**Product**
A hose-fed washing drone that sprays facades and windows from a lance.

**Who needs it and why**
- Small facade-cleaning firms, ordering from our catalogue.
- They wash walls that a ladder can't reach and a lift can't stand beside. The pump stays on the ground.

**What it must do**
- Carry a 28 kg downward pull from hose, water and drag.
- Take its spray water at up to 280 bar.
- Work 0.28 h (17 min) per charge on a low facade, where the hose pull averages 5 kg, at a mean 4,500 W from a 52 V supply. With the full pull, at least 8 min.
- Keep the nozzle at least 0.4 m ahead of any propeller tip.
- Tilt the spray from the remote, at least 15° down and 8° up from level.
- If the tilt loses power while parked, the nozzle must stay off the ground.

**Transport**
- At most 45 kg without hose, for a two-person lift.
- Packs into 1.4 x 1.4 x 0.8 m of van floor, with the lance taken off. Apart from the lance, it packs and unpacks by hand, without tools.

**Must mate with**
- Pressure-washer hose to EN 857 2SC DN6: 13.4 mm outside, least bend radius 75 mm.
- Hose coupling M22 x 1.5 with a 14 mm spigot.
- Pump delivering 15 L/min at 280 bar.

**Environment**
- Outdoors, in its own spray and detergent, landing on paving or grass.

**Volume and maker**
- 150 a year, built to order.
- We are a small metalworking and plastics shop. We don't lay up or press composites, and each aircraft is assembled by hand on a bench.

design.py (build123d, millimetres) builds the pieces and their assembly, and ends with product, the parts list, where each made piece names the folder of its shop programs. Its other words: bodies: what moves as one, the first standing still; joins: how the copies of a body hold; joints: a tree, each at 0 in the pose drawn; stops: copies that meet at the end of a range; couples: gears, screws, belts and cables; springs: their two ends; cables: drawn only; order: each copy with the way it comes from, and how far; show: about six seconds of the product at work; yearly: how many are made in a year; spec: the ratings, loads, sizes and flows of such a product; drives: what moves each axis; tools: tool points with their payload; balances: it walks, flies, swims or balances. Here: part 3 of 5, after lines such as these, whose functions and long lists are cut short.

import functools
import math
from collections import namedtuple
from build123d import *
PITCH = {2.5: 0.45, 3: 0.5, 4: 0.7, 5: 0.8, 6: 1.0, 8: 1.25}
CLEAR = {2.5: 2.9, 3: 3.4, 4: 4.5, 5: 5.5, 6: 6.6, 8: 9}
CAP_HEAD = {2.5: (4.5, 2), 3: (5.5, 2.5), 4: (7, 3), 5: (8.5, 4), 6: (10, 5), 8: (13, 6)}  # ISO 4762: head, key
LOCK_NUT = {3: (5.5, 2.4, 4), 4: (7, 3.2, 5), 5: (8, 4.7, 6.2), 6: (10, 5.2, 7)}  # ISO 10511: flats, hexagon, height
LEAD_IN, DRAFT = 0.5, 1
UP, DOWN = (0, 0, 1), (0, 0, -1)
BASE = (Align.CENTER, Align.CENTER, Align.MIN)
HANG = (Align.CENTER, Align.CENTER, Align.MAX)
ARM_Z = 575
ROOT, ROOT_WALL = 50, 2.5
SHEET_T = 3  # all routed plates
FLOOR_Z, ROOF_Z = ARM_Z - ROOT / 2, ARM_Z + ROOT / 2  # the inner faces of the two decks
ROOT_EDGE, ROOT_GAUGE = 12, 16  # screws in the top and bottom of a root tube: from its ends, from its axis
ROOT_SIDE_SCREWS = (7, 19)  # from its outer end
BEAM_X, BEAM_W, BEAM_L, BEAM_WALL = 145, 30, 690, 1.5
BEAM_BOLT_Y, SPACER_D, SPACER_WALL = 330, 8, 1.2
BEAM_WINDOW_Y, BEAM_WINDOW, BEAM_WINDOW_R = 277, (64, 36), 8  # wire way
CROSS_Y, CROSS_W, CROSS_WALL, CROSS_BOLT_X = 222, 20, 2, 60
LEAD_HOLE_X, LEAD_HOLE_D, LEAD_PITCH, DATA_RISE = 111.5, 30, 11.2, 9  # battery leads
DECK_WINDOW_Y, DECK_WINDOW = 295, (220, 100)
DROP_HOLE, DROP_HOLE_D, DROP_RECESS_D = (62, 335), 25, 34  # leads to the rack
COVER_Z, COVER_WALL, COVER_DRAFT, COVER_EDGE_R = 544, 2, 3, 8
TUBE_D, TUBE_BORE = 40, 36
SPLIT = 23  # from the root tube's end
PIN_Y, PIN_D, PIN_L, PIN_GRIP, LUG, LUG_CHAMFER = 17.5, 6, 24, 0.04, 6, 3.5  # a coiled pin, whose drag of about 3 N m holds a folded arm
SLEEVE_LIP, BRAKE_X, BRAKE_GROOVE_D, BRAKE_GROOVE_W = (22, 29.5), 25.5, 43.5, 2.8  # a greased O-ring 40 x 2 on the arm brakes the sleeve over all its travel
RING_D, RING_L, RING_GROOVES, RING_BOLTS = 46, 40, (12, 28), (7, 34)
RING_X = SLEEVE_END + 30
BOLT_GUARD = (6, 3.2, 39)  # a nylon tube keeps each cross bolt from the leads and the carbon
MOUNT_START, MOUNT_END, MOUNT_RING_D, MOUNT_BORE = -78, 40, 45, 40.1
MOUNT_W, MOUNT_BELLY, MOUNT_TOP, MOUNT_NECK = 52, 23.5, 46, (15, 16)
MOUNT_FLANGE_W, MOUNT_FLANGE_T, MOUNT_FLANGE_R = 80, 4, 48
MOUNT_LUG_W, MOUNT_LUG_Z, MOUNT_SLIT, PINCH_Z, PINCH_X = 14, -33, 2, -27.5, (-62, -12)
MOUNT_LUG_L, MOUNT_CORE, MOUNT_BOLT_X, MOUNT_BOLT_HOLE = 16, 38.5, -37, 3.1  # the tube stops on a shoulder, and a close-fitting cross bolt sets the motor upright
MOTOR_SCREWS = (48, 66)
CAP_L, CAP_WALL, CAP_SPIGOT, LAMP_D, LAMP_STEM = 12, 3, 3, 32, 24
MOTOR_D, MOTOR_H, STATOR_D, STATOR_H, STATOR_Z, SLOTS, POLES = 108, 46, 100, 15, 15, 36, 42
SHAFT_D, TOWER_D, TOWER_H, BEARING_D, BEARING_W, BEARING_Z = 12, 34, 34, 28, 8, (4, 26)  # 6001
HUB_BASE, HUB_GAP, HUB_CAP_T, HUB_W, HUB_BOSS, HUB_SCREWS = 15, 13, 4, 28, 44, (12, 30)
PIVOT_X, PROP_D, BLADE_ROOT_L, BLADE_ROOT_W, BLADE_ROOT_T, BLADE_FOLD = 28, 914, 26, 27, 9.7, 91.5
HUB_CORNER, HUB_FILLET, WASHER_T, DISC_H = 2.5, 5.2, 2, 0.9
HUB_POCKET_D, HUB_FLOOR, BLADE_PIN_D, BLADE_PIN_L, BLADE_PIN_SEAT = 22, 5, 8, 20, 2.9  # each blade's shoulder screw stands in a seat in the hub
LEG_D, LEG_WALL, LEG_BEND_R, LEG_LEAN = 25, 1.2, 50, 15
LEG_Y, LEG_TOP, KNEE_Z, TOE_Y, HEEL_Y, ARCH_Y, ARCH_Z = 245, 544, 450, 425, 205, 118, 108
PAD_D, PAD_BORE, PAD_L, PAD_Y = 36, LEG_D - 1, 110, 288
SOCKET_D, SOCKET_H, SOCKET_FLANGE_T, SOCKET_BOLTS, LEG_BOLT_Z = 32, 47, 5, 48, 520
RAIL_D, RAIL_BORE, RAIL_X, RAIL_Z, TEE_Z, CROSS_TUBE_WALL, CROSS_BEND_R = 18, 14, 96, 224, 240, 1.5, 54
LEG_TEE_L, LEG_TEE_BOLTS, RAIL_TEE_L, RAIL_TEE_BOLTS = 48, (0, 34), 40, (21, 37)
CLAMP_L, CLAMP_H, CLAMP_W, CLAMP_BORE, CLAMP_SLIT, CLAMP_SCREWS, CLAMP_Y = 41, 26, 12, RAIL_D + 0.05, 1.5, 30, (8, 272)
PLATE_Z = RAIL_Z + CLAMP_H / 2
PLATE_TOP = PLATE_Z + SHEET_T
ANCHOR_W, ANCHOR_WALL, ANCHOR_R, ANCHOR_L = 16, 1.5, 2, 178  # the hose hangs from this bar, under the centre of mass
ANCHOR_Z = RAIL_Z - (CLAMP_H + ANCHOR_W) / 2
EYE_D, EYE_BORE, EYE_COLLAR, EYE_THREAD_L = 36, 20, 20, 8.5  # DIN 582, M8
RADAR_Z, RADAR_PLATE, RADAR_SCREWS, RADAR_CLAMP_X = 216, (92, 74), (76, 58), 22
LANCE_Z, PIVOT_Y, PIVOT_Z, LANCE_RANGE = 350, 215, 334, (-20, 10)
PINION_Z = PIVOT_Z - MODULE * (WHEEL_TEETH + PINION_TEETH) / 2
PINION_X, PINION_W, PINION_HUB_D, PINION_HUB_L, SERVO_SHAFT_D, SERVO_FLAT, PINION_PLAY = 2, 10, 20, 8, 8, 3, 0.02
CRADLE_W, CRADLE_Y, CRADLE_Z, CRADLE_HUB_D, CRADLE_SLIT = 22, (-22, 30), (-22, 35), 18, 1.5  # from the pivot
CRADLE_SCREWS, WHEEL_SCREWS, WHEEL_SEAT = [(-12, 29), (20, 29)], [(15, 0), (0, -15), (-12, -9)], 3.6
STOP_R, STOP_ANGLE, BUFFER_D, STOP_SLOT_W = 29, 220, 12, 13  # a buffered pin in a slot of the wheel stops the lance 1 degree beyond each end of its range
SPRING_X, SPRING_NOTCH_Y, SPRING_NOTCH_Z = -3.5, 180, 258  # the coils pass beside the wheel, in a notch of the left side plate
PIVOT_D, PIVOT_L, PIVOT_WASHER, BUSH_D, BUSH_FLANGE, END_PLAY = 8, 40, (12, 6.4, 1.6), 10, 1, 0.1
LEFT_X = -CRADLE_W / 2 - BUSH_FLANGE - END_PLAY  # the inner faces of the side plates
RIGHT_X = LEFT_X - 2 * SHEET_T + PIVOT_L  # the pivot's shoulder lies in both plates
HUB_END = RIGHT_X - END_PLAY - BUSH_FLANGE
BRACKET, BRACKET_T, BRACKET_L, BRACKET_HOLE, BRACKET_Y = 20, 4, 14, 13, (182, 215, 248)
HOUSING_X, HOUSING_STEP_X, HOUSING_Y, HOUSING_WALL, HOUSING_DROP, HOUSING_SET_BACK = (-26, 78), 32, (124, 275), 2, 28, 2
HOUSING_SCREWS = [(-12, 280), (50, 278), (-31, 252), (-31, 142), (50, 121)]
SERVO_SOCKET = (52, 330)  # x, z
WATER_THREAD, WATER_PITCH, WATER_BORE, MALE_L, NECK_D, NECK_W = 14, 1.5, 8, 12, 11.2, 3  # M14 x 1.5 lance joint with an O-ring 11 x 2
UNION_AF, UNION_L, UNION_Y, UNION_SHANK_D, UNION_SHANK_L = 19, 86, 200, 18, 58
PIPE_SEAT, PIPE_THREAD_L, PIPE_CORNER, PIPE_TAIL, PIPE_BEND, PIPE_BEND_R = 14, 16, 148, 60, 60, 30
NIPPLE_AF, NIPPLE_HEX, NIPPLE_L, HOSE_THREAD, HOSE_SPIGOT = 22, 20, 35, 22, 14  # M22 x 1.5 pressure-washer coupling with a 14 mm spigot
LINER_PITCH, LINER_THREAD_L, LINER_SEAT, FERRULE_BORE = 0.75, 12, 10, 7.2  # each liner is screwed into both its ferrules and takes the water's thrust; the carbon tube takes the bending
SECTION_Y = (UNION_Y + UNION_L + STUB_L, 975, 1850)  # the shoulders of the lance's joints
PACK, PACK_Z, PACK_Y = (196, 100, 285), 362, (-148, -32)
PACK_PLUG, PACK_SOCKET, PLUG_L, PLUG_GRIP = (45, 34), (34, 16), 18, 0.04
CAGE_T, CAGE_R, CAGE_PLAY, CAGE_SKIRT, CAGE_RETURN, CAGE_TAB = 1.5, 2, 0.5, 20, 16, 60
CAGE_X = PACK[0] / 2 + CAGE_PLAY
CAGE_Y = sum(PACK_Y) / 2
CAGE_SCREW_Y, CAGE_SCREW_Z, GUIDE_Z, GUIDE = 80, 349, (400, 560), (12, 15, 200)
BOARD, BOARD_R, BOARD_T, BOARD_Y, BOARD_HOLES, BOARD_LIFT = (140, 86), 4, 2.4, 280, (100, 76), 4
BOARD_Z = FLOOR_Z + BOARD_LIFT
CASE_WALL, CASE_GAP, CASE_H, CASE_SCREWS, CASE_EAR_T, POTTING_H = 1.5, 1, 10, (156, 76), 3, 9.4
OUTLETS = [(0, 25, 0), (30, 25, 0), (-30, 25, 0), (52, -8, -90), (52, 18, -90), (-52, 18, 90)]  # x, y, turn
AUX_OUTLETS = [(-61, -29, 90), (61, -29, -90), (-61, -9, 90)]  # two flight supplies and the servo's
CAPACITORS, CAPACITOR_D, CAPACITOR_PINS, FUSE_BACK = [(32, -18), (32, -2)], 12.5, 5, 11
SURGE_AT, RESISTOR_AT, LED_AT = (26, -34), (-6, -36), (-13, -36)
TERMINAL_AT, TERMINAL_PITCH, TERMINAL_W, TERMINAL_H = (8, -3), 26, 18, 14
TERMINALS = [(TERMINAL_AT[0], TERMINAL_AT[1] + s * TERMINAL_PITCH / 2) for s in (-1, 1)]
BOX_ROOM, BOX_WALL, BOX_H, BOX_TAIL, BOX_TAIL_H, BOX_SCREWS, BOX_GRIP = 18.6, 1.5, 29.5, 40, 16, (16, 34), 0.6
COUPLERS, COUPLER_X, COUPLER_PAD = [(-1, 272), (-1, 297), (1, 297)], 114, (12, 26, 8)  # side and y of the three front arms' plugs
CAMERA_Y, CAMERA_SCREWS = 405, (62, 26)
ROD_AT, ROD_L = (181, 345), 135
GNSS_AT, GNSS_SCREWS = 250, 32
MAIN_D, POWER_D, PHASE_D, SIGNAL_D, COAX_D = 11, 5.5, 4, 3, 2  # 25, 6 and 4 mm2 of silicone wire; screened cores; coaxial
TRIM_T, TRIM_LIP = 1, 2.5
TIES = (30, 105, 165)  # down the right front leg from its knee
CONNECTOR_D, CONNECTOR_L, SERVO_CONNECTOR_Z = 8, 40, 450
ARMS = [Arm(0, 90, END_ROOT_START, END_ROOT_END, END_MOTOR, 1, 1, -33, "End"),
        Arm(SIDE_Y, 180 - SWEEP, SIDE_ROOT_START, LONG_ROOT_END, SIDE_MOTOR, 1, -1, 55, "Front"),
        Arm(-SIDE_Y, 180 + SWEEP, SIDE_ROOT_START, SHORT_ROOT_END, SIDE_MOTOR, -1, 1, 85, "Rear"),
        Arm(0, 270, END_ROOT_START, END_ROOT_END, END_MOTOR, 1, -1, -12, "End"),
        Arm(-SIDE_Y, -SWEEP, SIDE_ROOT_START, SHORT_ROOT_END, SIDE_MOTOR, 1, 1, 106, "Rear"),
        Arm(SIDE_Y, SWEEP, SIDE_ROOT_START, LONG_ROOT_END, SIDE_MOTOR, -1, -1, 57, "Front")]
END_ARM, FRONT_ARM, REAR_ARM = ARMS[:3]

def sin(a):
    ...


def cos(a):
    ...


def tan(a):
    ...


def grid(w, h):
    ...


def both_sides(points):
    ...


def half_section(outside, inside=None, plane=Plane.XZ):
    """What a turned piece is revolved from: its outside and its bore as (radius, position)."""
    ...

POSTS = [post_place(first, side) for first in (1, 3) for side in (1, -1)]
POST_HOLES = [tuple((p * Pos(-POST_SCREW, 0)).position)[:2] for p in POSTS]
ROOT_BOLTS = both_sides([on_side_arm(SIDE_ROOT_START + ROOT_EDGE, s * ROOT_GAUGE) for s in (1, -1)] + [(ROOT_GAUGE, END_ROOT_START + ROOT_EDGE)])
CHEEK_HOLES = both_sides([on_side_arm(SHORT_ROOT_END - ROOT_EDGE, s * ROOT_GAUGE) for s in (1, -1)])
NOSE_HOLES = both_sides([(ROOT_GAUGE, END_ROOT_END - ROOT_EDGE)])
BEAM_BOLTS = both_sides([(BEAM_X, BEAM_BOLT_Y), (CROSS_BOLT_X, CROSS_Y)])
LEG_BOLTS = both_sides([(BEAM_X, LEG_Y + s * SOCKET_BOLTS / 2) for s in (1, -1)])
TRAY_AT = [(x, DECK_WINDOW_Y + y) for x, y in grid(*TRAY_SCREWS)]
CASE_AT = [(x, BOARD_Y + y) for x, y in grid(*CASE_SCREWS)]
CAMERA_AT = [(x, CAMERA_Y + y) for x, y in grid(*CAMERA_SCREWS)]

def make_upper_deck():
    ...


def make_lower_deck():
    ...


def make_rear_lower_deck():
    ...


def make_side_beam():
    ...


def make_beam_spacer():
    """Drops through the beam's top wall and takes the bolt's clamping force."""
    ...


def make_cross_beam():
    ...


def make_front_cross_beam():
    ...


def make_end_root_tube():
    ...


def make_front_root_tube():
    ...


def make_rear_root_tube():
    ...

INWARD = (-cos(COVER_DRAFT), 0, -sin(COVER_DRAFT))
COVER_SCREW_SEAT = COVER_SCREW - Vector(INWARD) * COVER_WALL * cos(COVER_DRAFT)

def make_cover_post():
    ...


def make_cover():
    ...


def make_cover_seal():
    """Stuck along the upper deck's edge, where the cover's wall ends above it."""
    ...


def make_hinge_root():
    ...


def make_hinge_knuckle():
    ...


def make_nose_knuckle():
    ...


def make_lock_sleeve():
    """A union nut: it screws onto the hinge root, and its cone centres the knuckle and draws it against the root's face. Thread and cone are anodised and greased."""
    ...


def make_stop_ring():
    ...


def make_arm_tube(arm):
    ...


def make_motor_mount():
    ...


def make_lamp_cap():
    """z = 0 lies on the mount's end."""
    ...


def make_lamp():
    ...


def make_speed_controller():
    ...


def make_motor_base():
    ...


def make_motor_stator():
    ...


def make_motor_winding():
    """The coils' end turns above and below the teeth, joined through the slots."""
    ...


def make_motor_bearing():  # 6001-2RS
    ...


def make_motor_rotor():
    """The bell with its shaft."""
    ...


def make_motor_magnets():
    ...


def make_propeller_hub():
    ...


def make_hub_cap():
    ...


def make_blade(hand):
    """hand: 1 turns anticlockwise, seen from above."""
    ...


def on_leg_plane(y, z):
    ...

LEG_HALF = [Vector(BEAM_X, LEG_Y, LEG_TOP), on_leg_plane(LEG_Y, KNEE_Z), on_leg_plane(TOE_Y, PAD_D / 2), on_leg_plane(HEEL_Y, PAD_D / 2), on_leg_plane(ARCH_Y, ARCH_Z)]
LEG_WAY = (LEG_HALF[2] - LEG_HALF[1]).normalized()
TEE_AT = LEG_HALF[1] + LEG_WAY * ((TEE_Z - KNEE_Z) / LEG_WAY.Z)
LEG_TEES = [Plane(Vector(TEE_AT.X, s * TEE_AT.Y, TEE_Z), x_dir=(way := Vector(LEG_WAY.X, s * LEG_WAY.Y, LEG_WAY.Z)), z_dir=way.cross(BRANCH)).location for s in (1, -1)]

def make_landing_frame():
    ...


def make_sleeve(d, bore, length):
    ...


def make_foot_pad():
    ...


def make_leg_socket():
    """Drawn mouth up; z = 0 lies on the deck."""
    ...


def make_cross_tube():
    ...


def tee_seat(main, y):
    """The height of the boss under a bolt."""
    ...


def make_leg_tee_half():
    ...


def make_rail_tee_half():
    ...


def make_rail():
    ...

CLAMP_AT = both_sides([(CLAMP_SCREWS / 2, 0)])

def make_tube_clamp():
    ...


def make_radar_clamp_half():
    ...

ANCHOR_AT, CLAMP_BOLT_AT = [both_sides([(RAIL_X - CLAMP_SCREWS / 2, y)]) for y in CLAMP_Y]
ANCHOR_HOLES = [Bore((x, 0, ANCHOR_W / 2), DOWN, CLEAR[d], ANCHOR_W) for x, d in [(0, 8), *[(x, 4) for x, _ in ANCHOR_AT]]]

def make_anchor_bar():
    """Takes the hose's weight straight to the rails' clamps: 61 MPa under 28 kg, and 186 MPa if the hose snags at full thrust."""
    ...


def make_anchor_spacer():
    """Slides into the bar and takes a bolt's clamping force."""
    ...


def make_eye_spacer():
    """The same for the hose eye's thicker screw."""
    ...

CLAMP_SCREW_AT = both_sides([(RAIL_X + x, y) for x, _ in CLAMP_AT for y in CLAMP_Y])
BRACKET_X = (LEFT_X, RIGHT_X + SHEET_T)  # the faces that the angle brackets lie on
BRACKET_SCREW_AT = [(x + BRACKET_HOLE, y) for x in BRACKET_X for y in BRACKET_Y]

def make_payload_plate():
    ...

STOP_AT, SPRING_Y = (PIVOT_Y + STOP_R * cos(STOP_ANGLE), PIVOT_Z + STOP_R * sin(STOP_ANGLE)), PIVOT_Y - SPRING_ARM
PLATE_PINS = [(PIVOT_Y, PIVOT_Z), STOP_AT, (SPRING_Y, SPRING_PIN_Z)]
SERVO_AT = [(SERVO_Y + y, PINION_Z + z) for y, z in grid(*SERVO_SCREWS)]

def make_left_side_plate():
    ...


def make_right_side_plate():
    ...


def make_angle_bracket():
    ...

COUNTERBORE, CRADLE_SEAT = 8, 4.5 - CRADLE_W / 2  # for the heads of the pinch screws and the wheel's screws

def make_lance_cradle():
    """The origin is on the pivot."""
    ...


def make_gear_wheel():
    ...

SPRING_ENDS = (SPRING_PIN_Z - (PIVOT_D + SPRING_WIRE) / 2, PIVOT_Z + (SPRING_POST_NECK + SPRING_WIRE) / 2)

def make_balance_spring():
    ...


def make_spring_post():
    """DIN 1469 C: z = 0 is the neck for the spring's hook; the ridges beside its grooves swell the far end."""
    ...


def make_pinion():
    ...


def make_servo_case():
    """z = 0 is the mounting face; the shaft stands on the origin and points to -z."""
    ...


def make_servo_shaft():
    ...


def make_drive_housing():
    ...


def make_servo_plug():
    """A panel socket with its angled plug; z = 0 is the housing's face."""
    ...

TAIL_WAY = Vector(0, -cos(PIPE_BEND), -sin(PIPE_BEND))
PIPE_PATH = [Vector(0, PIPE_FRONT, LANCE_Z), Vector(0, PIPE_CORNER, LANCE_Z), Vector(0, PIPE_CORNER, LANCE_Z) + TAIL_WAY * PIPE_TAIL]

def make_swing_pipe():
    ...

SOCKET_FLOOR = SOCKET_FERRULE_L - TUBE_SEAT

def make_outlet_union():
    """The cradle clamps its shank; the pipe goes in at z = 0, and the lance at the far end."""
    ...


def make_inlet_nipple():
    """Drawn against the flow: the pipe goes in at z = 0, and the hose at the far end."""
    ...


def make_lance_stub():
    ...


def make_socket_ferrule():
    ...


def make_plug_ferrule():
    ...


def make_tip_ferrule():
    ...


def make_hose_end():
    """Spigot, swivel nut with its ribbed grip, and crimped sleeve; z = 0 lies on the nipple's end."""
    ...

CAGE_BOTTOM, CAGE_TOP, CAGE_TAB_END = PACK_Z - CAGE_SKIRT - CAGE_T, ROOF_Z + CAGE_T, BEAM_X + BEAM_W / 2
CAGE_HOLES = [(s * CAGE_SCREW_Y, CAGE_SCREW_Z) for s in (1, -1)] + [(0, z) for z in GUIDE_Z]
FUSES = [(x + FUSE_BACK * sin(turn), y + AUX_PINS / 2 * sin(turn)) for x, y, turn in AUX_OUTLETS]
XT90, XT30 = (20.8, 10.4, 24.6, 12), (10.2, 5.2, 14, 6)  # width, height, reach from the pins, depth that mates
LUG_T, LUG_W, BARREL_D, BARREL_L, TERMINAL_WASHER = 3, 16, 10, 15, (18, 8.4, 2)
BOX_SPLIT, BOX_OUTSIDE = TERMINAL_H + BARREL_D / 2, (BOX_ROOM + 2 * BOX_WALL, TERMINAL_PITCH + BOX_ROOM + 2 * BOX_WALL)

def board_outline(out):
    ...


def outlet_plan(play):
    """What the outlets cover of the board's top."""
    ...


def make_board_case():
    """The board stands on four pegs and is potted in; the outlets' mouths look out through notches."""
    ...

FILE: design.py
def make_potting():
    with BuildPart() as potting:
        extrude(board_outline(CASE_GAP), POTTING_H)
        add(make_board_case(), mode=Mode.SUBTRACT)
        extrude(Pos(0, 0, BOARD_LIFT) * board_outline(0), BOARD_T, mode=Mode.SUBTRACT)
        extrude(outlet_plan(0), CASE_H, mode=Mode.SUBTRACT)
        with BuildSketch(Plane.XY.offset(BOARD_LIFT + BOARD_T)):
            with Locations(TERMINAL_AT):
                RectangleRounded(*BOX_OUTSIDE, BOX_WALL)
            with Locations(*CAPACITORS):
                Circle(CAPACITOR_D / 2)
        extrude(amount=CASE_H, mode=Mode.SUBTRACT)
        for spots, size in [(FUSES, (7, 3.2, 2)), ([SURGE_AT], (9.4, 6.3, 2.5)), ([RESISTOR_AT, LED_AT], (4.1, 1.8, 1))]:  # the parts that it covers
            with Locations(*[(x, y, BOARD_LIFT + BOARD_T) for x, y in spots]):
                Box(*size, align=BASE, mode=Mode.SUBTRACT)
        with Locations(*[(x + s * CAPACITOR_PINS / 2, y, BOARD_LIFT + BOARD_T / 2) for x, y in CAPACITORS for s in (1, -1)]):  # solder joints
            Cylinder(1.3, 2 * BOARD_T, mode=Mode.SUBTRACT)
    return potting.part


def make_coupler_pad():
    with BuildPart() as pad:
        Box(*COUPLER_PAD, align=BASE)
    return pad.part


SOCKET_PITCH, SOCKET_DEPTH = 8, 1.5


def make_module(w, d, h, sockets):
    """A sealed case with a row of keyed sockets in each end."""
    with BuildPart() as module:
        Box(w, d, h, align=BASE)
        fillet(module.edges().filter_by(Axis.Z), 3)
        chamfer(module.edges().group_by(Axis.Z)[-1], 1.5)
        with Locations((0, 0, h / 2)):
            with GridLocations(SOCKET_PITCH, d, sockets, 2):
                Box(SOCKET_PITCH - 2.5, 2 * SOCKET_DEPTH, 5, mode=Mode.SUBTRACT)
    return module.part


CONTROLLER, RECEIVER, POWER_MODULE, CONVERTER = (60, 72, 18, 7), (34, 54, 14, 3), (26, 40, 12, 2), (28, 44, 16, 1)  # width, length, height, sockets in an end
MODULE_X, POWER_MODULE_AT, CONVERTER_AT, PAD_T = 49, (50, 250), (94, 273), 3


def make_damping_pad():
    with BuildPart() as pad:
        with BuildSketch():
            RectangleRounded(CONTROLLER[0] - 4, CONTROLLER[1] - 4, 3)
        extrude(amount=PAD_T)
    return pad.part


CAMERA_DROP, CAMERA_BASE_H, GUARD_D, GUARD_H = 12, 28, 52, 38


def make_camera_base():
    """z = 0 lies under the deck."""
    with BuildPart() as base:
        with Locations((0, 0, -CAMERA_DROP)):
            Box(56, 54, CAMERA_BASE_H, align=HANG)
            fillet(base.edges().filter_by(Axis.Z), 8)
            Box(CAMERA_SCREWS[0] + 8, CAMERA_SCREWS[1] + 10, 4, align=HANG)
        with BuildSketch(Plane.XY.offset(-CAMERA_DROP - CAMERA_BASE_H / 2)):  # the lip where the case parts
            RectangleRounded(58, 56, 9)
        extrude(amount=1.5)
        with BuildSketch():  # stand-offs, and their nuts under the flange
            with Locations(*grid(*CAMERA_SCREWS)):
                RegularPolygon(2.75, 6, major_radius=False, rotation=30)
        extrude(amount=-CAMERA_DROP - 7)
        with Locations(*grid(*CAMERA_SCREWS)):
            Cylinder(1.5, 8, align=HANG, mode=Mode.SUBTRACT)
    return base.part


def make_camera_head():
    with BuildPart() as head:
        Box(34, 26, 30, align=HANG)
        fillet(head.edges().filter_by(Axis.X).group_by(Axis.Z)[0], 10)
        with Locations((0, 10, -16)):
            Cylinder(8, 16, rotation=(90, 0, 0))
    return head.part


def make_camera_guard():
    with BuildPart() as guard:
        Cylinder(GUARD_D / 2, GUARD_H, align=HANG)
        fillet(guard.edges().sort_by(Axis.Z)[0], 14)
        offset(amount=-1.5, openings=guard.faces().sort_by(Axis.Z)[-1])
        add(Pos(0, 0, -2) * make_sleeve(GUARD_D + 2, GUARD_D - 2, 2))  # rim
    return guard.part


RADAR_FEET, RADAR_FLANGE, RADAR_CASE, RADAR_PAD = 5, 3, 16, (22, 26)


def make_radar():
    with BuildPart() as radar:
        with BuildSketch(Plane.XY.offset(RADAR_FEET)):
            RectangleRounded(RADAR_SCREWS[0] + 10, RADAR_SCREWS[1] + 10, 4)
        extrude(amount=RADAR_FLANGE)
        with BuildSketch(Plane.XY.offset(RADAR_FEET + RADAR_FLANGE)):
            RectangleRounded(RADAR_SCREWS[0] - 9, RADAR_SCREWS[1] + 10, 4)
        extrude(amount=RADAR_CASE, taper=4)
        fillet(radar.edges().group_by(Axis.Z)[-1], 1)
        with BuildSketch(Plane.XY.offset(RADAR_FEET + RADAR_FLANGE + RADAR_CASE)):
            RectangleRounded(*RADAR_PAD, 2)
        extrude(amount=0.8)
        with Locations(*grid(*RADAR_SCREWS)):
            Cylinder(4, RADAR_FEET, align=BASE)
            Hole(CLEAR[3] / 2)
    return radar.part


def make_satellite_antenna():
    with BuildPart() as antenna:
        with BuildSketch():
            RectangleRounded(GNSS_SCREWS + 10, GNSS_SCREWS + 10, 5)
            with Locations(*grid(GNSS_SCREWS, GNSS_SCREWS)):
                Circle(CLEAR[2.5] / 2, mode=Mode.SUBTRACT)
        extrude(amount=3)
        revolve(half_section([(17, 3), (17, 16), (14, 19), (12, 62), (9, 66)]), Axis.Z)
    return antenna.part


def make_rod_antenna():
    """z = 0 lies under the deck; the SMA bulkhead stands up through it."""
    with BuildPart() as antenna:
        revolve(half_section([(3, -ROD_L), (4.5, 2 - ROD_L), (6, -30), (6.5, -28), (6.5, 0), (3, 0), (3, 10)]), Axis.Z)
    return antenna.part


def grommet(hole):
    with BuildPart() as ring:
        with Locations((0, 0, 1), (0, 0, -CROSS_WALL - 1)):
            Cylinder(hole / 2 + 3, 2)
        fillet(ring.edges(), 0.8)
        Cylinder(hole / 2, CROSS_WALL, align=HANG)
        Hole(hole / 2 - 3, 10)
    return ring.part


def make_lead_grommet():
    return grommet(DROP_HOLE_D)


def make_battery_grommet():
    return grommet(LEAD_HOLE_D)


def window_ring(inset):
    with BuildSketch() as sketch:
        RectangleRounded(*[size + 2 * TRIM_LIP for size in BEAM_WINDOW], BEAM_WINDOW_R + TRIM_LIP)
        RectangleRounded(*[size - 2 * inset for size in BEAM_WINDOW], BEAM_WINDOW_R - inset, mode=Mode.SUBTRACT)
    return sketch.sketch


def make_edge_trim():
    """Lines a side beam's wire way; z = 0 is the middle of the wall."""
    with BuildPart() as trim:
        extrude(window_ring(TRIM_T), BEAM_WALL / 2 + TRIM_T, both=True)
        extrude(window_ring(0), BEAM_WALL / 2, both=True, mode=Mode.SUBTRACT)
    return trim.part


def tie_outline(out):
    """Round the leg and the radar's lead, which lies on +x."""
    leg, cord, reach = LEG_D / 2 + out, SIGNAL_D / 2 + out, (LEG_D + SIGNAL_D) / 2 + 0.1
    a = math.degrees(math.acos((leg - cord) / reach))
    with BuildSketch() as sketch:
        Circle(leg)
        with Locations((reach, 0)):
            Circle(cord)
        Polygon((leg * cos(a), -leg * sin(a)), (reach + cord * cos(a), -cord * sin(a)), (reach + cord * cos(a), cord * sin(a)), (leg * cos(a), leg * sin(a)), align=None)
    return sketch.sketch


def make_cable_tie():
    with BuildPart() as tie:
        extrude(tie_outline(1.2), 3.6 / 2, both=True)
        with Locations((0, -(LEG_D + 4.6) / 2)):
            Box(6.4, 4.6, 6.2)
        extrude(tie_outline(0), 4, both=True, mode=Mode.SUBTRACT)
    return tie.part


def make_inline_connector():
    r, end = CONNECTOR_D / 2, CONNECTOR_L / 2
    with BuildPart() as connector:
        revolve(half_section([(2.2, -end), (3, 6 - end), (3, -9), (r, -9), (r, 0), (3, 0), (3, end - 6), (2.2, end)], [(SIGNAL_D / 2, -end), (SIGNAL_D / 2, end)]), Axis.Z)
        with PolarLocations(r, 12):
            Box(0.8, 0.8, CONNECTOR_L, mode=Mode.SUBTRACT)
    return connector.part


# ================================================================ standard parts
@functools.cache
def make_cap_screw(d, length):
    head, key = CAP_HEAD[d]
    with BuildPart() as screw:
        revolve(half_section([(d / 2 - 0.6 * PITCH[d], -length), (d / 2, 0.6 * PITCH[d] - length), (d / 2, 0), (head / 2, 0), (head / 2, 0.9 * d), (head / 2 - d / 10, d)]), Axis.Z)
        with BuildSketch(Plane.XY.offset(d)):
            RegularPolygon(key / 2, 6, major_radius=False)
        extrude(amount=-0.55 * d, mode=Mode.SUBTRACT)
    return screw.part


@functools.cache
def make_nut(d, af, hexagon, height):
    with BuildPart() as nut:
        with BuildSketch():
            RegularPolygon(af / 2, 6, major_radius=False)
        extrude(amount=hexagon)
        Cylinder(0.46 * af, height, align=BASE)
        Hole(d / 2)
    return nut.part


def make_lock_nut(d):
    return make_nut(d, *LOCK_NUT[d])


def make_tapping_screw(d, length):
    with BuildPart() as screw:
        revolve(half_section([(0.3, -length), (d / 2, 0.8 * d - length), (d / 2, 0), (0.95 * d, 0), (0.95 * d, 1.4), (1.8, 2.4)]), Axis.Z)
        with BuildSketch(Plane.XY.offset(2.4)):
            RegularPolygon(1.3, 6)
        extrude(amount=-1.3, mode=Mode.SUBTRACT)
    return screw.part


def make_eye_nut():
    wire = (EYE_D - EYE_BORE) / 2
    with BuildPart() as nut:
        revolve(half_section([(EYE_COLLAR / 2, 0), (EYE_COLLAR / 2, 3), (wire / 2 + 2.5, EYE_THREAD_L)]), Axis.Z)
        with Locations(Pos(0, 0, EYE_D / 2 + 0.1) * Rot(90, 0, 0)):
            Torus((EYE_D - wire) / 2, wire / 2)
        Cylinder(8 / 2, EYE_D / 2, align=BASE, mode=Mode.SUBTRACT)
    return nut.part


def make_shoulder_screw(length):
    """ISO 7379, 8 mm with M6; the shoulder's end lies on z = 0."""
    with BuildPart() as screw:
        revolve(half_section([(2.4, -11), (3, -10.4), (3, -2.6), (2.3, -2.6), (2.3, 0), (3.75, 0), (4, 0.25), (4, length), (6.5, length), (6.5, length + 5), (6, length + 5.5)]), Axis.Z)
        with BuildSketch(Plane.XY.offset(length + 5.5)):
            RegularPolygon(2, 6, major_radius=False)
        extrude(amount=-3.3, mode=Mode.SUBTRACT)
    return screw.part


def make_coiled_pin():
    with BuildPart() as pin:
        Cylinder((PIN_D + PIN_GRIP) / 2, PIN_L, align=BASE)
        chamfer(pin.edges().filter_by(GeomType.CIRCLE), 0.4)
        Hole(PIN_D / 4)
    return pin.part


def make_disc_spring():
    """DIN 2093 C 16, at its free height; the rim lies on z = 0."""
    with BuildPart() as spring:
        revolve(half_section([(8, 0), (8, 0.4)], [(4.1, DISC_H - 0.4), (4.1, DISC_H)]), Axis.Z)
    return spring.part


def make_set_screw(d, length):
    with BuildPart() as screw:
        Cylinder(d / 2, length, align=HANG)
        chamfer(screw.edges().sort_by(Axis.Z)[0], 0.45)
        with BuildSketch():
            RegularPolygon(d / 4, 6, major_radius=False)
        extrude(amount=-2, mode=Mode.SUBTRACT)
    return screw.part


def make_o_ring(bore, cord):
    with BuildPart() as ring:
        Torus((bore + cord) / 2, cord / 2)
    return ring.part


def make_bush():
    """Sold oversize, to be pressed in; its flange lies captive against a side plate."""
    with BuildPart() as bush:
        revolve(half_section([(BUSH_D / 2 - 0.45, -6.5), (BUSH_D / 2 + 0.02, -5.7), (BUSH_D / 2 + 0.02, 0), (7.5, 0), (7.5, BUSH_FLANGE)], [(PIVOT_D / 2 + 0.02, -6.5), (PIVOT_D / 2 + 0.02, BUSH_FLANGE)]), Axis.Z)
    return bush.part


# ================================================================ where every copy lies
def facing(at, way, x_dir=None):
    return Plane(at, z_dir=way, x_dir=x_dir).location


def at_height(frames, points, z, flip=False):
    return [f * Pos(x, y, z) * Rot(180 * flip, 0, 0) for f in frames for x, y in points]


def inside(frames, *places):
    return [f * p for f in frames for p in places]


HERE = Location()
FRONT, REAR = ENDS = [HERE, Rot(0, 0, 180)]
AXES = [Pos(0, a.y, ARM_Z) * Rot(0, 0, a.heading) for a in ARMS]
MOUTHS = [p * Pos(a.end, 0, 0) for p, a in zip(AXES, ARMS)]
SPLITS = [p * Pos(SPLIT, 0, 0) for p in MOUTHS]
HINGES = [p * Rot(180 * (a.fold < 0), 0, 0) for p, a in zip(SPLITS, ARMS)]
UNITS = [p * Pos(a.motor, 0, 0) for p, a in zip(AXES, ARMS)]
MOTORS = inside(UNITS, Pos(0, 0, MOUNT_TOP))
ROTORS = [p * Rot(0, 0, a.blades - a.heading) for p, a in zip(MOTORS, ARMS)]
HUBS = inside(ROTORS, Pos(0, 0, MOTOR_H))
BLADE_SEATS = inside(HUBS, *[turn * Pos(PIVOT_X, 0, HUB_BASE) for turn in ENDS])
BLADES = inside(BLADE_SEATS, Pos(0, 0, WASHER_T + BLADE_ROOT_T / 2))
CAP_FACE = facing((MOUNT_END, 0, 0), (1, 0, 0), (0, 1, 0))
LAMPS = inside(UNITS, CAP_FACE * Pos(0, 0, CAP_L))
of_kind = lambda frames, *kinds: [f for f, a in zip(frames, ARMS) if a.kind in kinds]
DECK_TOP, DECK_BOTTOM = ROOF_Z + SHEET_T, FLOOR_Z - SHEET_T
SOCKETS = at_height(ENDS, both_sides([(BEAM_X, LEG_Y)]), DECK_BOTTOM, flip=True)
ALL_LEG_TEES = inside(ENDS, *LEG_TEES)
RAIL_TEES = [e * Pos(s * RAIL_X, -TEE_AT.Y, RAIL_Z) for e in ENDS for s in (1, -1)]
OTHER_HALF = Rot(0, 180, 0)
CAGE_SIDES = [Pos(0, CAGE_Y, 0) * e for e in ENDS]
PACKS = [Pos(0, y, PACK_Z) for y in PACK_Y]
BOARD_TOP = REAR * Pos(0, BOARD_Y, BOARD_Z + BOARD_T)
OUTLET_PLACES = [BOARD_TOP * Pos(x, y) * Rot(0, 0, turn) for x, y, turn in OUTLETS]
AUX_PLACES = [BOARD_TOP * Pos(x, y) * Rot(0, 0, turn) for x, y, turn in AUX_OUTLETS]
BOX_PLACE = BOARD_TOP * Pos(TERMINAL_AT) * Rot(0, 0, 180)
COUPLER_FEET = [Pos(side * COUPLER_X, y, FLOOR_Z) * Rot(0, 0, side * 90) for side, y in COUPLERS]
COUPLER_PLACES = inside(COUPLER_FEET, Pos(XT90[1] / 2, 0, COUPLER_PAD[2] + XT90[0] / 2) * Rot(0, -90, 0))
LUGS = [BOARD_TOP * Pos(x, y, TERMINAL_H) * Rot(0, 0, 180) for x, y in TERMINALS]
TRAY_TOP = DECK_TOP + SHEET_T
RADAR_FACE = facing((0, TEE_AT.Y + CLAMP_H / 2, RADAR_Z), (0, 1, 0), (-1, 0, 0))
BESIDE_LEG = (Vector(-1, 2, 0) - LEG_WAY * LEG_WAY.dot(Vector(-1, 2, 0))).normalized()
beside_leg = lambda s, d: LEG_HALF[1] + LEG_WAY * s + BESIDE_LEG * ((LEG_D + d) / 2 + 0.1)
GNSS_FEET = inside(of_kind(AXES, "Front"), Pos(GNSS_AT, 0, ROOT / 2))
PIVOT = Pos(0, PIVOT_Y, PIVOT_Z)
across = lambda x, y, z, way=1: facing((x, y, z), (way, 0, 0), (0, way, 0))
forward = lambda y: facing((0, y, LANCE_Z), (0, 1, 0), (1, 0, 0))

NIPPLE_PLACE = facing(PIPE_PATH[-1] - TAIL_WAY * PIPE_SEAT, TAIL_WAY, (1, 0, 0))
HOSE_END_PLACE = NIPPLE_PLACE * Pos(0, 0, NIPPLE_L)
ANCHOR = Pos(0, CLAMP_Y[0], ANCHOR_Z)
RADAR_CLAMPS = [facing((s * RADAR_CLAMP_X, TEE_AT.Y, RAIL_Z), (0, 1, 0), DOWN) for s in (1, -1)]
PINION_PLACE = across(PINION_X, PIVOT_Y, PINION_Z) * Rot(0, 0, 90)
DECK_BOLT_AT = [(FRONT, ROOT_BOLTS + BEAM_BOLTS + CHEEK_HOLES), (REAR, ROOT_BOLTS + BEAM_BOLTS)]
DECK_SCREW_AT = [(FRONT, NOSE_HOLES + POST_HOLES), (REAR, NOSE_HOLES + POST_HOLES + CHEEK_HOLES)]
CAGE_BOLT_AT = both_sides([(BEAM_X, y) for y in PACK_Y])
ROOT_SIDE_PLACES = [facing((-x, s * ROOT / 2, 0), (0, s, 0)) for x in ROOT_SIDE_SCREWS for s in (1, -1)]
ROOT_FACE_PLACES = [facing((-ROOT_EDGE, j * ROOT_GAUGE, s * ROOT / 2), (0, 0, s)) for j in (1, -1) for s in (1, -1)]
tee_bolts = lambda tees, main, ys, side: inside(tees, *[side * Pos(0, y, tee_seat(main, y)) for y in ys])

PLACES = {
    "Lower deck": [Pos(0, 0, DECK_BOTTOM)],
    "Rear lower deck": [REAR * Pos(0, 0, DECK_BOTTOM)],
    "Upper deck": inside(ENDS, Pos(0, 0, ROOF_Z)),
    "Side beam": inside(ENDS, Pos(BEAM_X, 0, ARM_Z)),
    "Beam spacer": at_height(ENDS, both_sides([(BEAM_X, BEAM_BOLT_Y)]) + LEG_BOLTS, FLOOR_Z + BEAM_WALL) + at_height([HERE], CAGE_BOLT_AT, FLOOR_Z + BEAM_WALL),
    "Cross beam": [REAR * Pos(0, CROSS_Y, ARM_Z)],
    "Front cross beam": [Pos(0, CROSS_Y, ARM_Z)],
    "End root tube": of_kind(MOUTHS, "End"),
    "Front root tube": of_kind(MOUTHS, "Front"),
    "Rear root tube": of_kind(MOUTHS, "Rear"),
    "Cover post": inside(ENDS, *[p * Pos(0, 0, FLOOR_Z) for p in POSTS]),
    "Cover": inside(ENDS, Pos(0, 0, COVER_Z)),
    "Cover seal": inside(ENDS, Pos(0, 0, DECK_TOP)),
    "Cover screw": inside(ENDS, *[p * Pos(0, 0, FLOOR_Z) * facing(COVER_SCREW_SEAT, -Vector(INWARD)) for p in POSTS]),
    "Deck bolt": [p for e, at in DECK_BOLT_AT for p in at_height([e], at, DECK_TOP)],
    "Cage bolt": at_height([HERE], CAGE_BOLT_AT, CAGE_TOP),
    "Deck nut": [p for e, at in DECK_BOLT_AT for p in at_height([e], at, DECK_BOTTOM, True)] + at_height([HERE], CAGE_BOLT_AT, FLOOR_Z, True),
    "Upper deck screw": [p for e, at in DECK_SCREW_AT for p in at_height([e], at, DECK_TOP)],
    "Lower deck screw": [p for e, at in DECK_SCREW_AT for p in at_height([e], at, DECK_BOTTOM, True)],
    "Root screw": inside(of_kind(MOUTHS, "Front", "Rear"), *ROOT_SIDE_PLACES) + inside(of_kind(MOUTHS, "Front"), *ROOT_FACE_PLACES),
    "Hinge root": HINGES,
    "Nose knuckle": of_kind(HINGES, "End"),
    "Hinge knuckle": of_kind(HINGES, "Front", "Rear"),
    "Hinge pin": inside(HINGES, Pos(0, PIN_Y, -PIN_L / 2)),
    "Sleeve O-ring": inside(SPLITS, facing((BRAKE_X, 0, 0), (1, 0, 0))),
    "Lock sleeve": SPLITS,
    "Stop ring": inside(SPLITS, Pos(RING_X, 0, 0)),
    "Ring bolt": inside(SPLITS, *[facing((RING_X + x, RING_D / 2, 0), (0, 1, 0)) for x in RING_BOLTS]),
    "Ring nut": inside(SPLITS, *[facing((RING_X + x, -RING_D / 2, 0), (0, -1, 0)) for x in RING_BOLTS]),
    "Bolt guard": inside(inside(SPLITS, *[Pos(RING_X + x, 0) for x in RING_BOLTS]) + inside(UNITS, Pos(MOUNT_BOLT_X, 0)), facing((0, -BOLT_GUARD[2] / 2, 0), (0, 1, 0))),
    "End arm tube": of_kind(SPLITS, "End"),
    "Front arm tube": of_kind(SPLITS, "Front"),
    "Rear arm tube": of_kind(SPLITS, "Rear"),
    "Motor mount": UNITS,
    "Pinch screw": inside(UNITS, *[facing((x, MOUNT_LUG_W / 2, PINCH_Z), (0, 1, 0)) for x in PINCH_X]),
    "Mount bolt": inside(UNITS, facing((MOUNT_BOLT_X, MOUNT_RING_D / 2, 0), (0, 1, 0))),
    "Mount nut": inside(UNITS, facing((MOUNT_BOLT_X, -MOUNT_RING_D / 2, 0), (0, -1, 0))),
    "Speed controller": UNITS,
    "Lamp cap": inside(UNITS, CAP_FACE),
    "Red lamp": [p for p in LAMPS if p.position.Y > 0],
    "Green lamp": [p for p in LAMPS if p.position.Y < 0],
    "Motor screw": at_height(MOTORS, grid(*MOTOR_SCREWS), -MOUNT_FLANGE_T, True),
    "Motor base": MOTORS,
    "Motor stator": MOTORS,
    "Motor winding": MOTORS,
    "Motor bearing": inside(MOTORS, *[Pos(0, 0, z) for z in BEARING_Z]),
    "Motor rotor": ROTORS,
    "Motor magnets": ROTORS,
    "Propeller hub": HUBS,
    "Hub cap": inside(HUBS, Pos(0, 0, HUB_BASE + HUB_GAP)),
    "Hub screw": at_height(HUBS, grid(*HUB_SCREWS), HUB_BASE + HUB_GAP + HUB_CAP_T),
    "Friction washer": BLADE_SEATS,
    "Disc spring": inside(BLADE_SEATS, *[Pos(0, 0, (WASHER_T + BLADE_ROOT_T + HUB_GAP) / 2) * Rot(flip, 0, 0) * Pos(0, 0, -DISC_H) for flip in (0, 180)]),  # two in series, 130 N
    "Blade screw": inside(BLADE_SEATS, Pos(0, 0, -BLADE_PIN_SEAT)),
    "Propeller blade CCW": [p for k, p in enumerate(BLADES) if ARMS[k // 2].spin > 0],
    "Propeller blade CW": [p for k, p in enumerate(BLADES) if ARMS[k // 2].spin < 0],
    "Leg socket": SOCKETS,
    "Socket bolt": at_height(ENDS, LEG_BOLTS, DECK_TOP),
    "Socket nut": at_height(ENDS, LEG_BOLTS, DECK_BOTTOM - SOCKET_FLANGE_T, True),
    "Landing frame": ENDS,
    "Foot pad": inside(ENDS, *[facing(on_leg_plane(s * PAD_Y - PAD_L / 2, PAD_D / 2), (0, 1, 0)) for s in (1, -1)]),
    "Leg bolt": inside(ENDS, *[across(BEAM_X + SOCKET_D / 2, s * LEG_Y, LEG_BOLT_Z) for s in (1, -1)]) + tee_bolts(ALL_LEG_TEES, LEG_D, LEG_TEE_BOLTS[:1], HERE),
    "Leg nut": inside(ENDS, *[across(BEAM_X - SOCKET_D / 2, s * LEG_Y, LEG_BOLT_Z, -1) for s in (1, -1)]) + tee_bolts(ALL_LEG_TEES, LEG_D, LEG_TEE_BOLTS[:1], OTHER_HALF),
    "Leg tee half": inside(ALL_LEG_TEES, HERE, OTHER_HALF),
    "Rail tee half": inside(RAIL_TEES, HERE, OTHER_HALF),
    "Tee bolt": tee_bolts(ALL_LEG_TEES, LEG_D, LEG_TEE_BOLTS[1:], HERE) + tee_bolts(RAIL_TEES, RAIL_D, RAIL_TEE_BOLTS, HERE),
    "Tee nut": tee_bolts(ALL_LEG_TEES, LEG_D, LEG_TEE_BOLTS[1:], OTHER_HALF) + tee_bolts(RAIL_TEES, RAIL_D, RAIL_TEE_BOLTS, OTHER_HALF),
    "Cross tube": inside(ENDS, Pos(0, TEE_AT.Y, RAIL_Z)),
    "Rail": inside(ENDS, Pos(RAIL_X, 0, RAIL_Z)),
    "Tube clamp": [Pos(0, y, 0) * e * Pos(RAIL_X, 0, RAIL_Z) for e in ENDS for y in CLAMP_Y],
    "Clamp screw": at_height([HERE], [p for p in CLAMP_SCREW_AT if abs(p[0]) > RAIL_X], PLATE_TOP),
    "Clamp bolt": at_height([HERE], CLAMP_BOLT_AT, PLATE_TOP),
    "Clamp nut": at_height([HERE], CLAMP_BOLT_AT, RAIL_Z - CLAMP_H / 2, True),
    "Radar clamp half": inside(RADAR_CLAMPS, HERE, OTHER_HALF),
    "Radar clamp bolt": at_height(RADAR_CLAMPS, CLAMP_AT, CLAMP_H / 2 + SHEET_T),
    "Radar clamp nut": at_height(RADAR_CLAMPS, CLAMP_AT, -CLAMP_H / 2, True),
    "Payload plate": [Pos(0, 0, PLATE_Z)],
    "Anchor bar": [ANCHOR],
    "Anchor spacer": at_height([ANCHOR], [hole.at[:2] for hole in ANCHOR_HOLES[1:]], ANCHOR_WALL - ANCHOR_W / 2),
    "Eye spacer": at_height([ANCHOR], [(0, 0)], ANCHOR_WALL - ANCHOR_W / 2),
    "Anchor bolt": at_height([HERE], ANCHOR_AT, PLATE_TOP),
    "Anchor nut": at_height([HERE], ANCHOR_AT, ANCHOR_Z - ANCHOR_W / 2, True),
    "Hose eye": at_height([ANCHOR], [(0, 0)], -ANCHOR_W / 2, True),
    "Eye screw": [ANCHOR * Pos(0, 0, ANCHOR_W / 2)],
    "Angle bracket": [Pos(x, y, PLATE_TOP) for x in BRACKET_X for y in BRACKET_Y],
    "Bracket screw": at_height([HERE], BRACKET_SCREW_AT, PLATE_Z, True) + [across(x - SHEET_T, y, PLATE_TOP + BRACKET_HOLE, -1) for x in BRACKET_X for y in BRACKET_Y],
    "Left side plate": [across(LEFT_X - SHEET_T, 0, 0)],
    "Right side plate": [across(RIGHT_X, 0, 0)],
    "Servo case": [across(RIGHT_X + SHEET_T, PIVOT_Y, PINION_Z)],
    "Servo shaft": [PINION_PLACE * Pos(0, 0, RIGHT_X + SHEET_T - PINION_X)],
    "Servo screw": [across(RIGHT_X, y, z, -1) for y, z in SERVO_AT],
    "Pinion": [PINION_PLACE],
    "Set screw": [PINION_PLACE * facing((SERVO_FLAT + 6, 0, PINION_HUB_L / 2), (1, 0, 0))],
    "Lance cradle": [PIVOT],
    "Gear wheel": [across(CRADLE_W / 2, PIVOT_Y, PIVOT_Z)],
    "Wheel screw": inside([PIVOT], *[across(CRADLE_W / 2 + WHEEL_SEAT, y, z) for y, z in WHEEL_SCREWS]),
    "Cradle screw": inside([PIVOT], *[across(CRADLE_SEAT, y, z, -1) for y, z in CRADLE_SCREWS]),
    "Pivot bush": [across(HUB_END, PIVOT_Y, PIVOT_Z), across(-CRADLE_W / 2, PIVOT_Y, PIVOT_Z, -1)],
    "Pivot screw": [across(RIGHT_X + SHEET_T, y, z, -1) for y, z in PLATE_PINS],
    "Pivot washer": [across(RIGHT_X + SHEET_T, y, z) for y, z in PLATE_PINS],
    "Pivot nut": [across(RIGHT_X + SHEET_T + PIVOT_WASHER[2], y, z) for y, z in PLATE_PINS],
    "Stop buffer": [across(LEFT_X, *STOP_AT)],
    "Spring post": [facing((SPRING_X, SPRING_Y, PIVOT_Z), (0, 1, 0))],
    "Balance spring": [Pos(SPRING_X, SPRING_Y, SPRING_ENDS[0]) * Rot(0, 0, 90)],
    "Drive housing": [HERE],
    "Housing screw": at_height([HERE], HOUSING_SCREWS, PLATE_TOP + SHEET_T),
    "Housing nut": at_height([HERE], HOUSING_SCREWS, PLATE_Z, True),
    "Servo plug": [facing((SERVO_SOCKET[0], HOUSING_Y[1] - HOUSING_SET_BACK - (SERVO_SOCKET[1] - PLATE_TOP) * tan(DRAFT), SERVO_SOCKET[1]), (0, cos(DRAFT), sin(DRAFT)), (-1, 0, 0))],
    "Swing pipe": [HERE],
    "Inlet nipple": [NIPPLE_PLACE],
    "Hose end": [HOSE_END_PLACE],
    "Hose O-ring": [HOSE_END_PLACE * Pos(0, 0, -4.3)],
    "Outlet union": [forward(UNION_Y)],
    "Lance stub": [forward(UNION_Y + UNION_L)],
    "Lance O-ring": [forward(UNION_Y + UNION_L - NECK_W / 2)] + [forward(y + NECK_W / 2) for y in SECTION_Y],
    "Socket ferrule": [forward(y) for y in SECTION_Y[:2]],
    "Plug ferrule": [forward(SECTION_Y[1])],
    "Tip ferrule": [forward(SECTION_Y[2])],
    "Short lance tube": [forward(SECTION_Y[0] + SOCKET_FLOOR)],
    "Long lance tube": [forward(SECTION_Y[1] + SOCKET_FLOOR)],
    "Short liner": [forward(SECTION_Y[0] + SOCKET_FLOOR - LINER_SEAT)],
    "Long liner": [forward(SECTION_Y[1] + SOCKET_FLOOR - LINER_SEAT)],
    "Nozzle body": [forward(SECTION_Y[2])],
    "Nozzle grip": [forward(SECTION_Y[2])],
    "Cage side": CAGE_SIDES,
    "Cage floor": [Pos(0, CAGE_Y, PACK_Z - CAGE_T) * Rot(0, 180, 0)],
    "Battery guide": inside(CAGE_SIDES, Pos(CAGE_X, 0, sum(GUIDE_Z) / 2)),
    "Cage screw": inside(CAGE_SIDES, *[across(CAGE_X + CAGE_T, y, z) for y, z in CAGE_HOLES]),
    "Cage nut": inside(CAGE_SIDES, *[across(CAGE_X - CAGE_T, y, z, -1) for y, z in CAGE_HOLES[:2]]),
    "Battery": PACKS,
    "Battery plug": inside(PACKS, Pos(*PACK_PLUG, PACK[2])),
    "Plug seal": inside(PACKS, Pos(*PACK_PLUG, PACK[2])),
    "Battery strap": [Pos(0, y, 0) for y in PACK_Y],
    "Distribution board": [REAR * Pos(0, BOARD_Y, BOARD_Z)],
    "Board case": [REAR * Pos(0, BOARD_Y, FLOOR_Z)],
    "Potting": [REAR * Pos(0, BOARD_Y, FLOOR_Z)],
    "Board screw": at_height([REAR], CASE_AT, FLOOR_Z + CASE_EAR_T),
    "Board nut": at_height([REAR], CASE_AT, DECK_BOTTOM, True),
    "Motor outlet": OUTLET_PLACES,
    "Motor coupler": COUPLER_PLACES,
    "Coupler pad": inside(COUPLER_FEET, Pos(0, COUPLER_PAD[1] / 2 - 2)),
    "Motor plug": OUTLET_PLACES + COUPLER_PLACES,
    "Auxiliary outlet": AUX_PLACES,
    "Auxiliary plug": AUX_PLACES,
    "Battery terminal": inside([BOARD_TOP], *[Pos(x, y) for x, y in TERMINALS]),
    "Cable lug": LUGS,
    "Terminal washer": inside(LUGS, Pos(0, 0, LUG_T)),
    "Terminal screw": inside(LUGS, Pos(0, 0, LUG_T + TERMINAL_WASHER[2])),
    "Terminal box": [BOX_PLACE],
    "Terminal lid": [BOX_PLACE],
    "Lid screw": at_height([BOX_PLACE], [(x, 0) for x in BOX_SCREWS], BOX_SPLIT + BOX_TAIL_H / 2),
    "Battery grommet": [facing((LEAD_HOLE_X, -CROSS_Y + s * CROSS_W / 2, ARM_Z), (0, s, 0)) for s in (1, -1)],
    "Lead grommet": at_height([HERE], [DROP_HOLE], DECK_BOTTOM + CROSS_WALL),
    "Edge trim": inside(ENDS, *[across(BEAM_X - (BEAM_W - BEAM_WALL) / 2, s * BEAM_WINDOW_Y, ARM_Z, -1) for s in (1, -1)]),
    "Cable tie": [facing(LEG_HALF[1] + LEG_WAY * s, LEG_WAY, BESIDE_LEG) for s in TIES],
    "Inline connector": [facing(beside_leg(sum(TIES[:2]) / 2, CONNECTOR_D), LEG_WAY), facing((DROP_HOLE[0] - 3, DROP_HOLE[1] + 3, SERVO_CONNECTOR_Z), DOWN)],
    "Power module": [Pos(x, y, FLOOR_Z) * Rot(0, 0, -90) for x, y in both_sides([POWER_MODULE_AT])],
    "Servo converter": [Pos(*CONVERTER_AT, FLOOR_Z) * Rot(0, 0, -90)],
    "Avionics plate": [Pos(0, DECK_WINDOW_Y, DECK_TOP)],
    "Avionics screw": at_height([FRONT], TRAY_AT, TRAY_TOP),
    "Avionics nut": at_height([FRONT], TRAY_AT, ROOF_Z, True),
    "Damping pad": [Pos(0, DECK_WINDOW_Y, TRAY_TOP)],
    "Flight controller": [Pos(0, DECK_WINDOW_Y, TRAY_TOP + PAD_T)],
    "Radio receiver": [Pos(-MODULE_X, DECK_WINDOW_Y, TRAY_TOP)],
    "Satellite receiver": [Pos(MODULE_X, DECK_WINDOW_Y, TRAY_TOP)],
    "Camera base": [Pos(0, CAMERA_Y, DECK_BOTTOM)],
    "Camera head": [Pos(0, CAMERA_Y, DECK_BOTTOM - CAMERA_DROP - CAMERA_BASE_H)],
    "Camera guard": [Pos(0, CAMERA_Y, DECK_BOTTOM - CAMERA_DROP - CAMERA_BASE_H)],
    "Camera screw": at_height([FRONT], CAMERA_AT, FLOOR_Z),
    "Radar plate": [RADAR_FACE],
    "Radar": [RADAR_FACE * Pos(0, 0, SHEET_T)],
    "Radar screw": at_height([RADAR_FACE], grid(*RADAR_SCREWS), SHEET_T + RADAR_FEET + RADAR_FLANGE),
    "Radar nut": at_height([RADAR_FACE], grid(*RADAR_SCREWS), 0, True),
    "Satellite antenna": GNSS_FEET,
    "Antenna screw": at_height(GNSS_FEET, grid(GNSS_SCREWS, GNSS_SCREWS), 3),
    "Rod antenna": at_height([FRONT], both_sides([ROD_AT]), DECK_BOTTOM),
    "Antenna nut": at_height([FRONT], both_sides([ROD_AT]), FLOOR_Z),
}
SCREWS = {"Cover screw": (3, 8), "Deck bolt": (4, 65), "Cage bolt": (4, 60), "Upper deck screw": (4, 12), "Lower deck screw": (4, 12), "Root screw": (4, 8), "Ring bolt": (3, 55), "Pinch screw": (4, 14),
          "Mount bolt": (3, 55), "Motor screw": (4, 12), "Hub screw": (4, 40), "Socket bolt": (5, 70), "Leg bolt": (4, 40), "Tee bolt": (4, 35), "Clamp screw": (4, 25), "Radar clamp bolt": (4, 35),
          "Clamp bolt": (4, 35), "Anchor bolt": (4, 55), "Eye screw": (8, 25), "Bracket screw": (4, 8), "Servo screw": (4, 8), "Wheel screw": (4, 12), "Cradle screw": (4, 16), "Housing screw": (3, 12), "Cage screw": (4, 12),
          "Board screw": (3, 12), "Terminal screw": (8, 16), "Avionics screw": (3, 12), "Camera screw": (3, 8), "Radar screw": (3, 16), "Antenna screw": (2.5, 6)}
LOCKED = ("Upper deck screw", "Lower deck screw", "Root screw", "Pinch screw", "Motor screw", "Hub screw", "Clamp screw", "Eye screw", "Bracket screw", "Servo screw", "Wheel screw", "Cradle screw")
PATCHED = ("Cover screw", "Camera screw", "Antenna screw")  # liquid thread lock would crack the plastics that these hold
NUTS = {"Deck nut": 4, "Ring nut": 3, "Mount nut": 3, "Socket nut": 5, "Leg nut": 4, "Tee nut": 4, "Radar clamp nut": 4, "Clamp nut": 4, "Anchor nut": 4, "Pivot nut": 6, "Housing nut": 3, "Cage nut": 4,
        "Board nut": 3, "Avionics nut": 3, "Radar nut": 3}


def copies(name, piece=None):
    if piece is None:
        piece = make_cap_screw(*SCREWS[name]) if name in SCREWS else make_lock_nut(NUTS[name])
    return [place * piece for place in PLACES[name]]


if __name__ == "__main__":
    assembly = Compound(children=[
        *copies("Lower deck", make_lower_deck()),  # Lower deck
        *copies("Rear lower deck", make_rear_lower_deck()),  # Rear lower deck
        *copies("Upper deck", make_upper_deck()),  # Upper deck
        *copies("Side beam", make_side_beam()),  # Side beam
        *copies("Beam spacer", make_beam_spacer()),  # Beam spacer
        *copies("Cross beam", make_cross_beam()),  # Cross beam
        *copies("Front cross beam", make_front_cross_beam()),  # Front cross beam
        *copies("End root tube", make_end_root_tube()),  # End root tube
        *copies("Front root tube", make_front_root_tube()),  # Front root tube
        *copies("Rear root tube", make_rear_root_tube()),  # Rear root tube
        *copies("Cover post", make_cover_post()),  # Cover post
        *copies("Cover", make_cover()),  # Cover
        *copies("Cover seal", make_cover_seal()),  # Cover seal
        *copies("Cover screw"),  # Cover screw
        *copies("Deck bolt"),  # Deck bolt
        *copies("Cage bolt"),  # Cage bolt
        *copies("Deck nut"),  # Deck nut
        *copies("Upper deck screw"),  # Upper deck screw
        *copies("Lower deck screw"),  # Lower deck screw
        *copies("Root screw"),  # Root screw
        *copies("Hinge root", make_hinge_root()),  # Hinge root
        *copies("Nose knuckle", make_nose_knuckle()),  # Nose knuckle
        *copies("Hinge knuckle", make_hinge_knuckle()),  # Hinge knuckle
        *copies("Hinge pin", make_coiled_pin()),  # Hinge pin
        *copies("Sleeve O-ring", make_o_ring(TUBE_D, 2)),  # Sleeve O-ring
        *copies("Lock sleeve", make_lock_sleeve()),  # Lock sleeve
        *copies("Stop ring", make_stop_ring()),  # Stop ring
        *copies("Ring bolt"),  # Ring bolt
        *copies("Ring nut"),  # Ring nut
        *copies("Bolt guard", make_sleeve(*BOLT_GUARD)),  # Bolt guard
        *copies("End arm tube", make_arm_tube(END_ARM)),  # End arm tube
        *copies("Front arm tube", make_arm_tube(FRONT_ARM)),  # Front arm tube
        *copies("Rear arm tube", make_arm_tube(REAR_ARM)),  # Rear arm tube
        *copies("Motor mount", make_motor_mount()),  # Motor mount
        *copies("Pinch screw"),  # Pinch screw
        *copies("Mount bolt"),  # Mount bolt
        *copies("Mount nut"),  # Mount nut
        *copies("Speed controller", make_speed_controller()),  # Speed controller
        *copies("Lamp cap", make_lamp_cap()),  # Lamp cap
        *copies("Red lamp", make_lamp()),  # Red lamp
        *copies("Green lamp", make_lamp()),  # Green lamp
        *copies("Motor screw"),  # Motor screw
        *copies("Motor base", make_motor_base()),  # Motor base
        *copies("Motor stator", make_motor_stator()),  # Motor stator
        *copies("Motor winding", make_motor_winding()),  # Motor winding
        *copies("Motor bearing", make_motor_bearing()),  # Motor bearing
        *copies("Motor rotor", make_motor_rotor()),  # Motor rotor
        *copies("Motor magnets", make_motor_magnets()),  # Motor magnets
        *copies("Propeller hub", make_propeller_hub()),  # Propeller hub
        *copies("Hub cap", make_hub_cap()),  # Hub cap
        *copies("Hub screw"),  # Hub screw
        *copies("Friction washer", make_sleeve(24, 8.4, WASHER_T)),  # Friction washer
        *copies("Disc spring", make_disc_spring()),  # Disc spring
        *copies("Blade screw", make_shoulder_screw(BLADE_PIN_L)),  # Blade screw
        *copies("Propeller blade CCW", make_blade(1)),  # Propeller blade CCW
        *copies("Propeller blade CW", make_blade(-1)),  # Propeller blade CW
        *copies("Leg socket", make_leg_socket()),  # Leg socket
        *copies("Socket bolt"),  # Socket bolt
        *copies("Socket nut"),  # Socket nut
        *copies("Landing frame", make_landing_frame()),  # Landing frame
        *copies("Foot pad", make_foot_pad()),  # Foot pad
        *copies("Leg bolt"),  # Leg bolt
        *copies("Leg nut"),  # Leg nut
        *copies("Leg tee half", make_leg_tee_half()),  # Leg tee half
        *copies("Rail tee half", make_rail_tee_half()),  # Rail tee half
        *copies("Tee bolt"),  # Tee bolt
        *copies("Tee nut"),  # Tee nut
        *copies("Cross tube", make_cross_tube()),  # Cross tube
        *copies("Rail", make_rail()),  # Rail
        *copies("Tube clamp", make_tube_clamp()),  # Tube clamp
        *copies("Clamp screw"),  # Clamp screw
        *copies("Clamp bolt"),  # Clamp bolt
        *copies("Clamp nut"),  # Clamp nut
        *copies("Radar clamp half", make_radar_clamp_half()),  # Radar clamp half
        *copies("Radar clamp bolt"),  # Radar clamp bolt
        *copies("Radar clamp nut"),  # Radar clamp nut
        *copies("Payload plate", make_payload_plate()),  # Payload plate
        *copies("Anchor bar", make_anchor_bar()),  # Anchor bar
        *copies("Anchor spacer", make_anchor_spacer()),  # Anchor spacer
        *copies("Eye spacer", make_eye_spacer()),  # Eye spacer
        *copies("Anchor bolt"),  # Anchor bolt
        *copies("Anchor nut"),  # Anchor nut
        *copies("Hose eye", make_eye_nut()),  # Hose eye
        *copies("Eye screw"),  # Eye screw
        *copies("Angle bracket", make_angle_bracket()),  # Angle bracket
        *copies("Bracket screw"),  # Bracket screw
        *copies("Left side plate", make_left_side_plate()),  # Left side plate
        *copies("Right side plate", make_right_side_plate()),  # Right side plate
        *copies("Servo case", make_servo_case()),  # Servo case
        *copies("Servo shaft", make_servo_shaft()),  # Servo shaft
        *copies("Servo screw"),  # Servo screw
        *copies("Pinion", make_pinion()),  # Pinion
        *copies("Set screw", make_set_screw(4, 6)),  # Set screw
        *copies("Lance cradle", make_lance_cradle()),  # Lance cradle
        *copies("Gear wheel", make_gear_wheel()),  # Gear wheel
        *copies("Wheel screw"),  # Wheel screw
        *copies("Cradle screw"),  # Cradle screw
        *copies("Pivot bush", make_bush()),  # Pivot bush
        *copies("Pivot screw", make_shoulder_screw(PIVOT_L)),  # Pivot screw
        *copies("Pivot washer", make_sleeve(*PIVOT_WASHER)),  # Pivot washer
        *copies("Pivot nut"),  # Pivot nut
        *copies("Stop buffer", make_sleeve(BUFFER_D, PIVOT_D, RIGHT_X - LEFT_X)),  # Stop buffer
        *copies("Spring post", make_spring_post()),  # Spring post
        *copies("Balance spring", make_balance_spring()),  # Balance spring
        *copies("Drive housing", make_drive_housing()),  # Drive housing
        *copies("Housing screw"),  # Housing screw
        *copies("Housing nut"),  # Housing nut
        *copies("Servo plug", make_servo_plug()),  # Servo plug
        *copies("Swing pipe", make_swing_pipe()),  # Swing pipe
        *copies("Inlet nipple", make_inlet_nipple()),  # Inlet nipple
        *copies("Hose end", make_hose_end()),  # Hose end
        *copies("Hose O-ring", make_o_ring(10, 2)),  # Hose O-ring
        *copies("Outlet union", make_outlet_union()),  # Outlet union
        *copies("Lance stub", make_lance_stub()),  # Lance stub
        *copies("Lance O-ring", make_o_ring(11, 2)),  # Lance O-ring
        *copies("Socket ferrule", make_socket_ferrule()),  # Socket ferrule

        *copies("Plug ferrule", make_plug_ferrule()),  # Plug ferrule
        *copies("Tip ferrule", make_tip_ferrule()),  # Tip ferrule
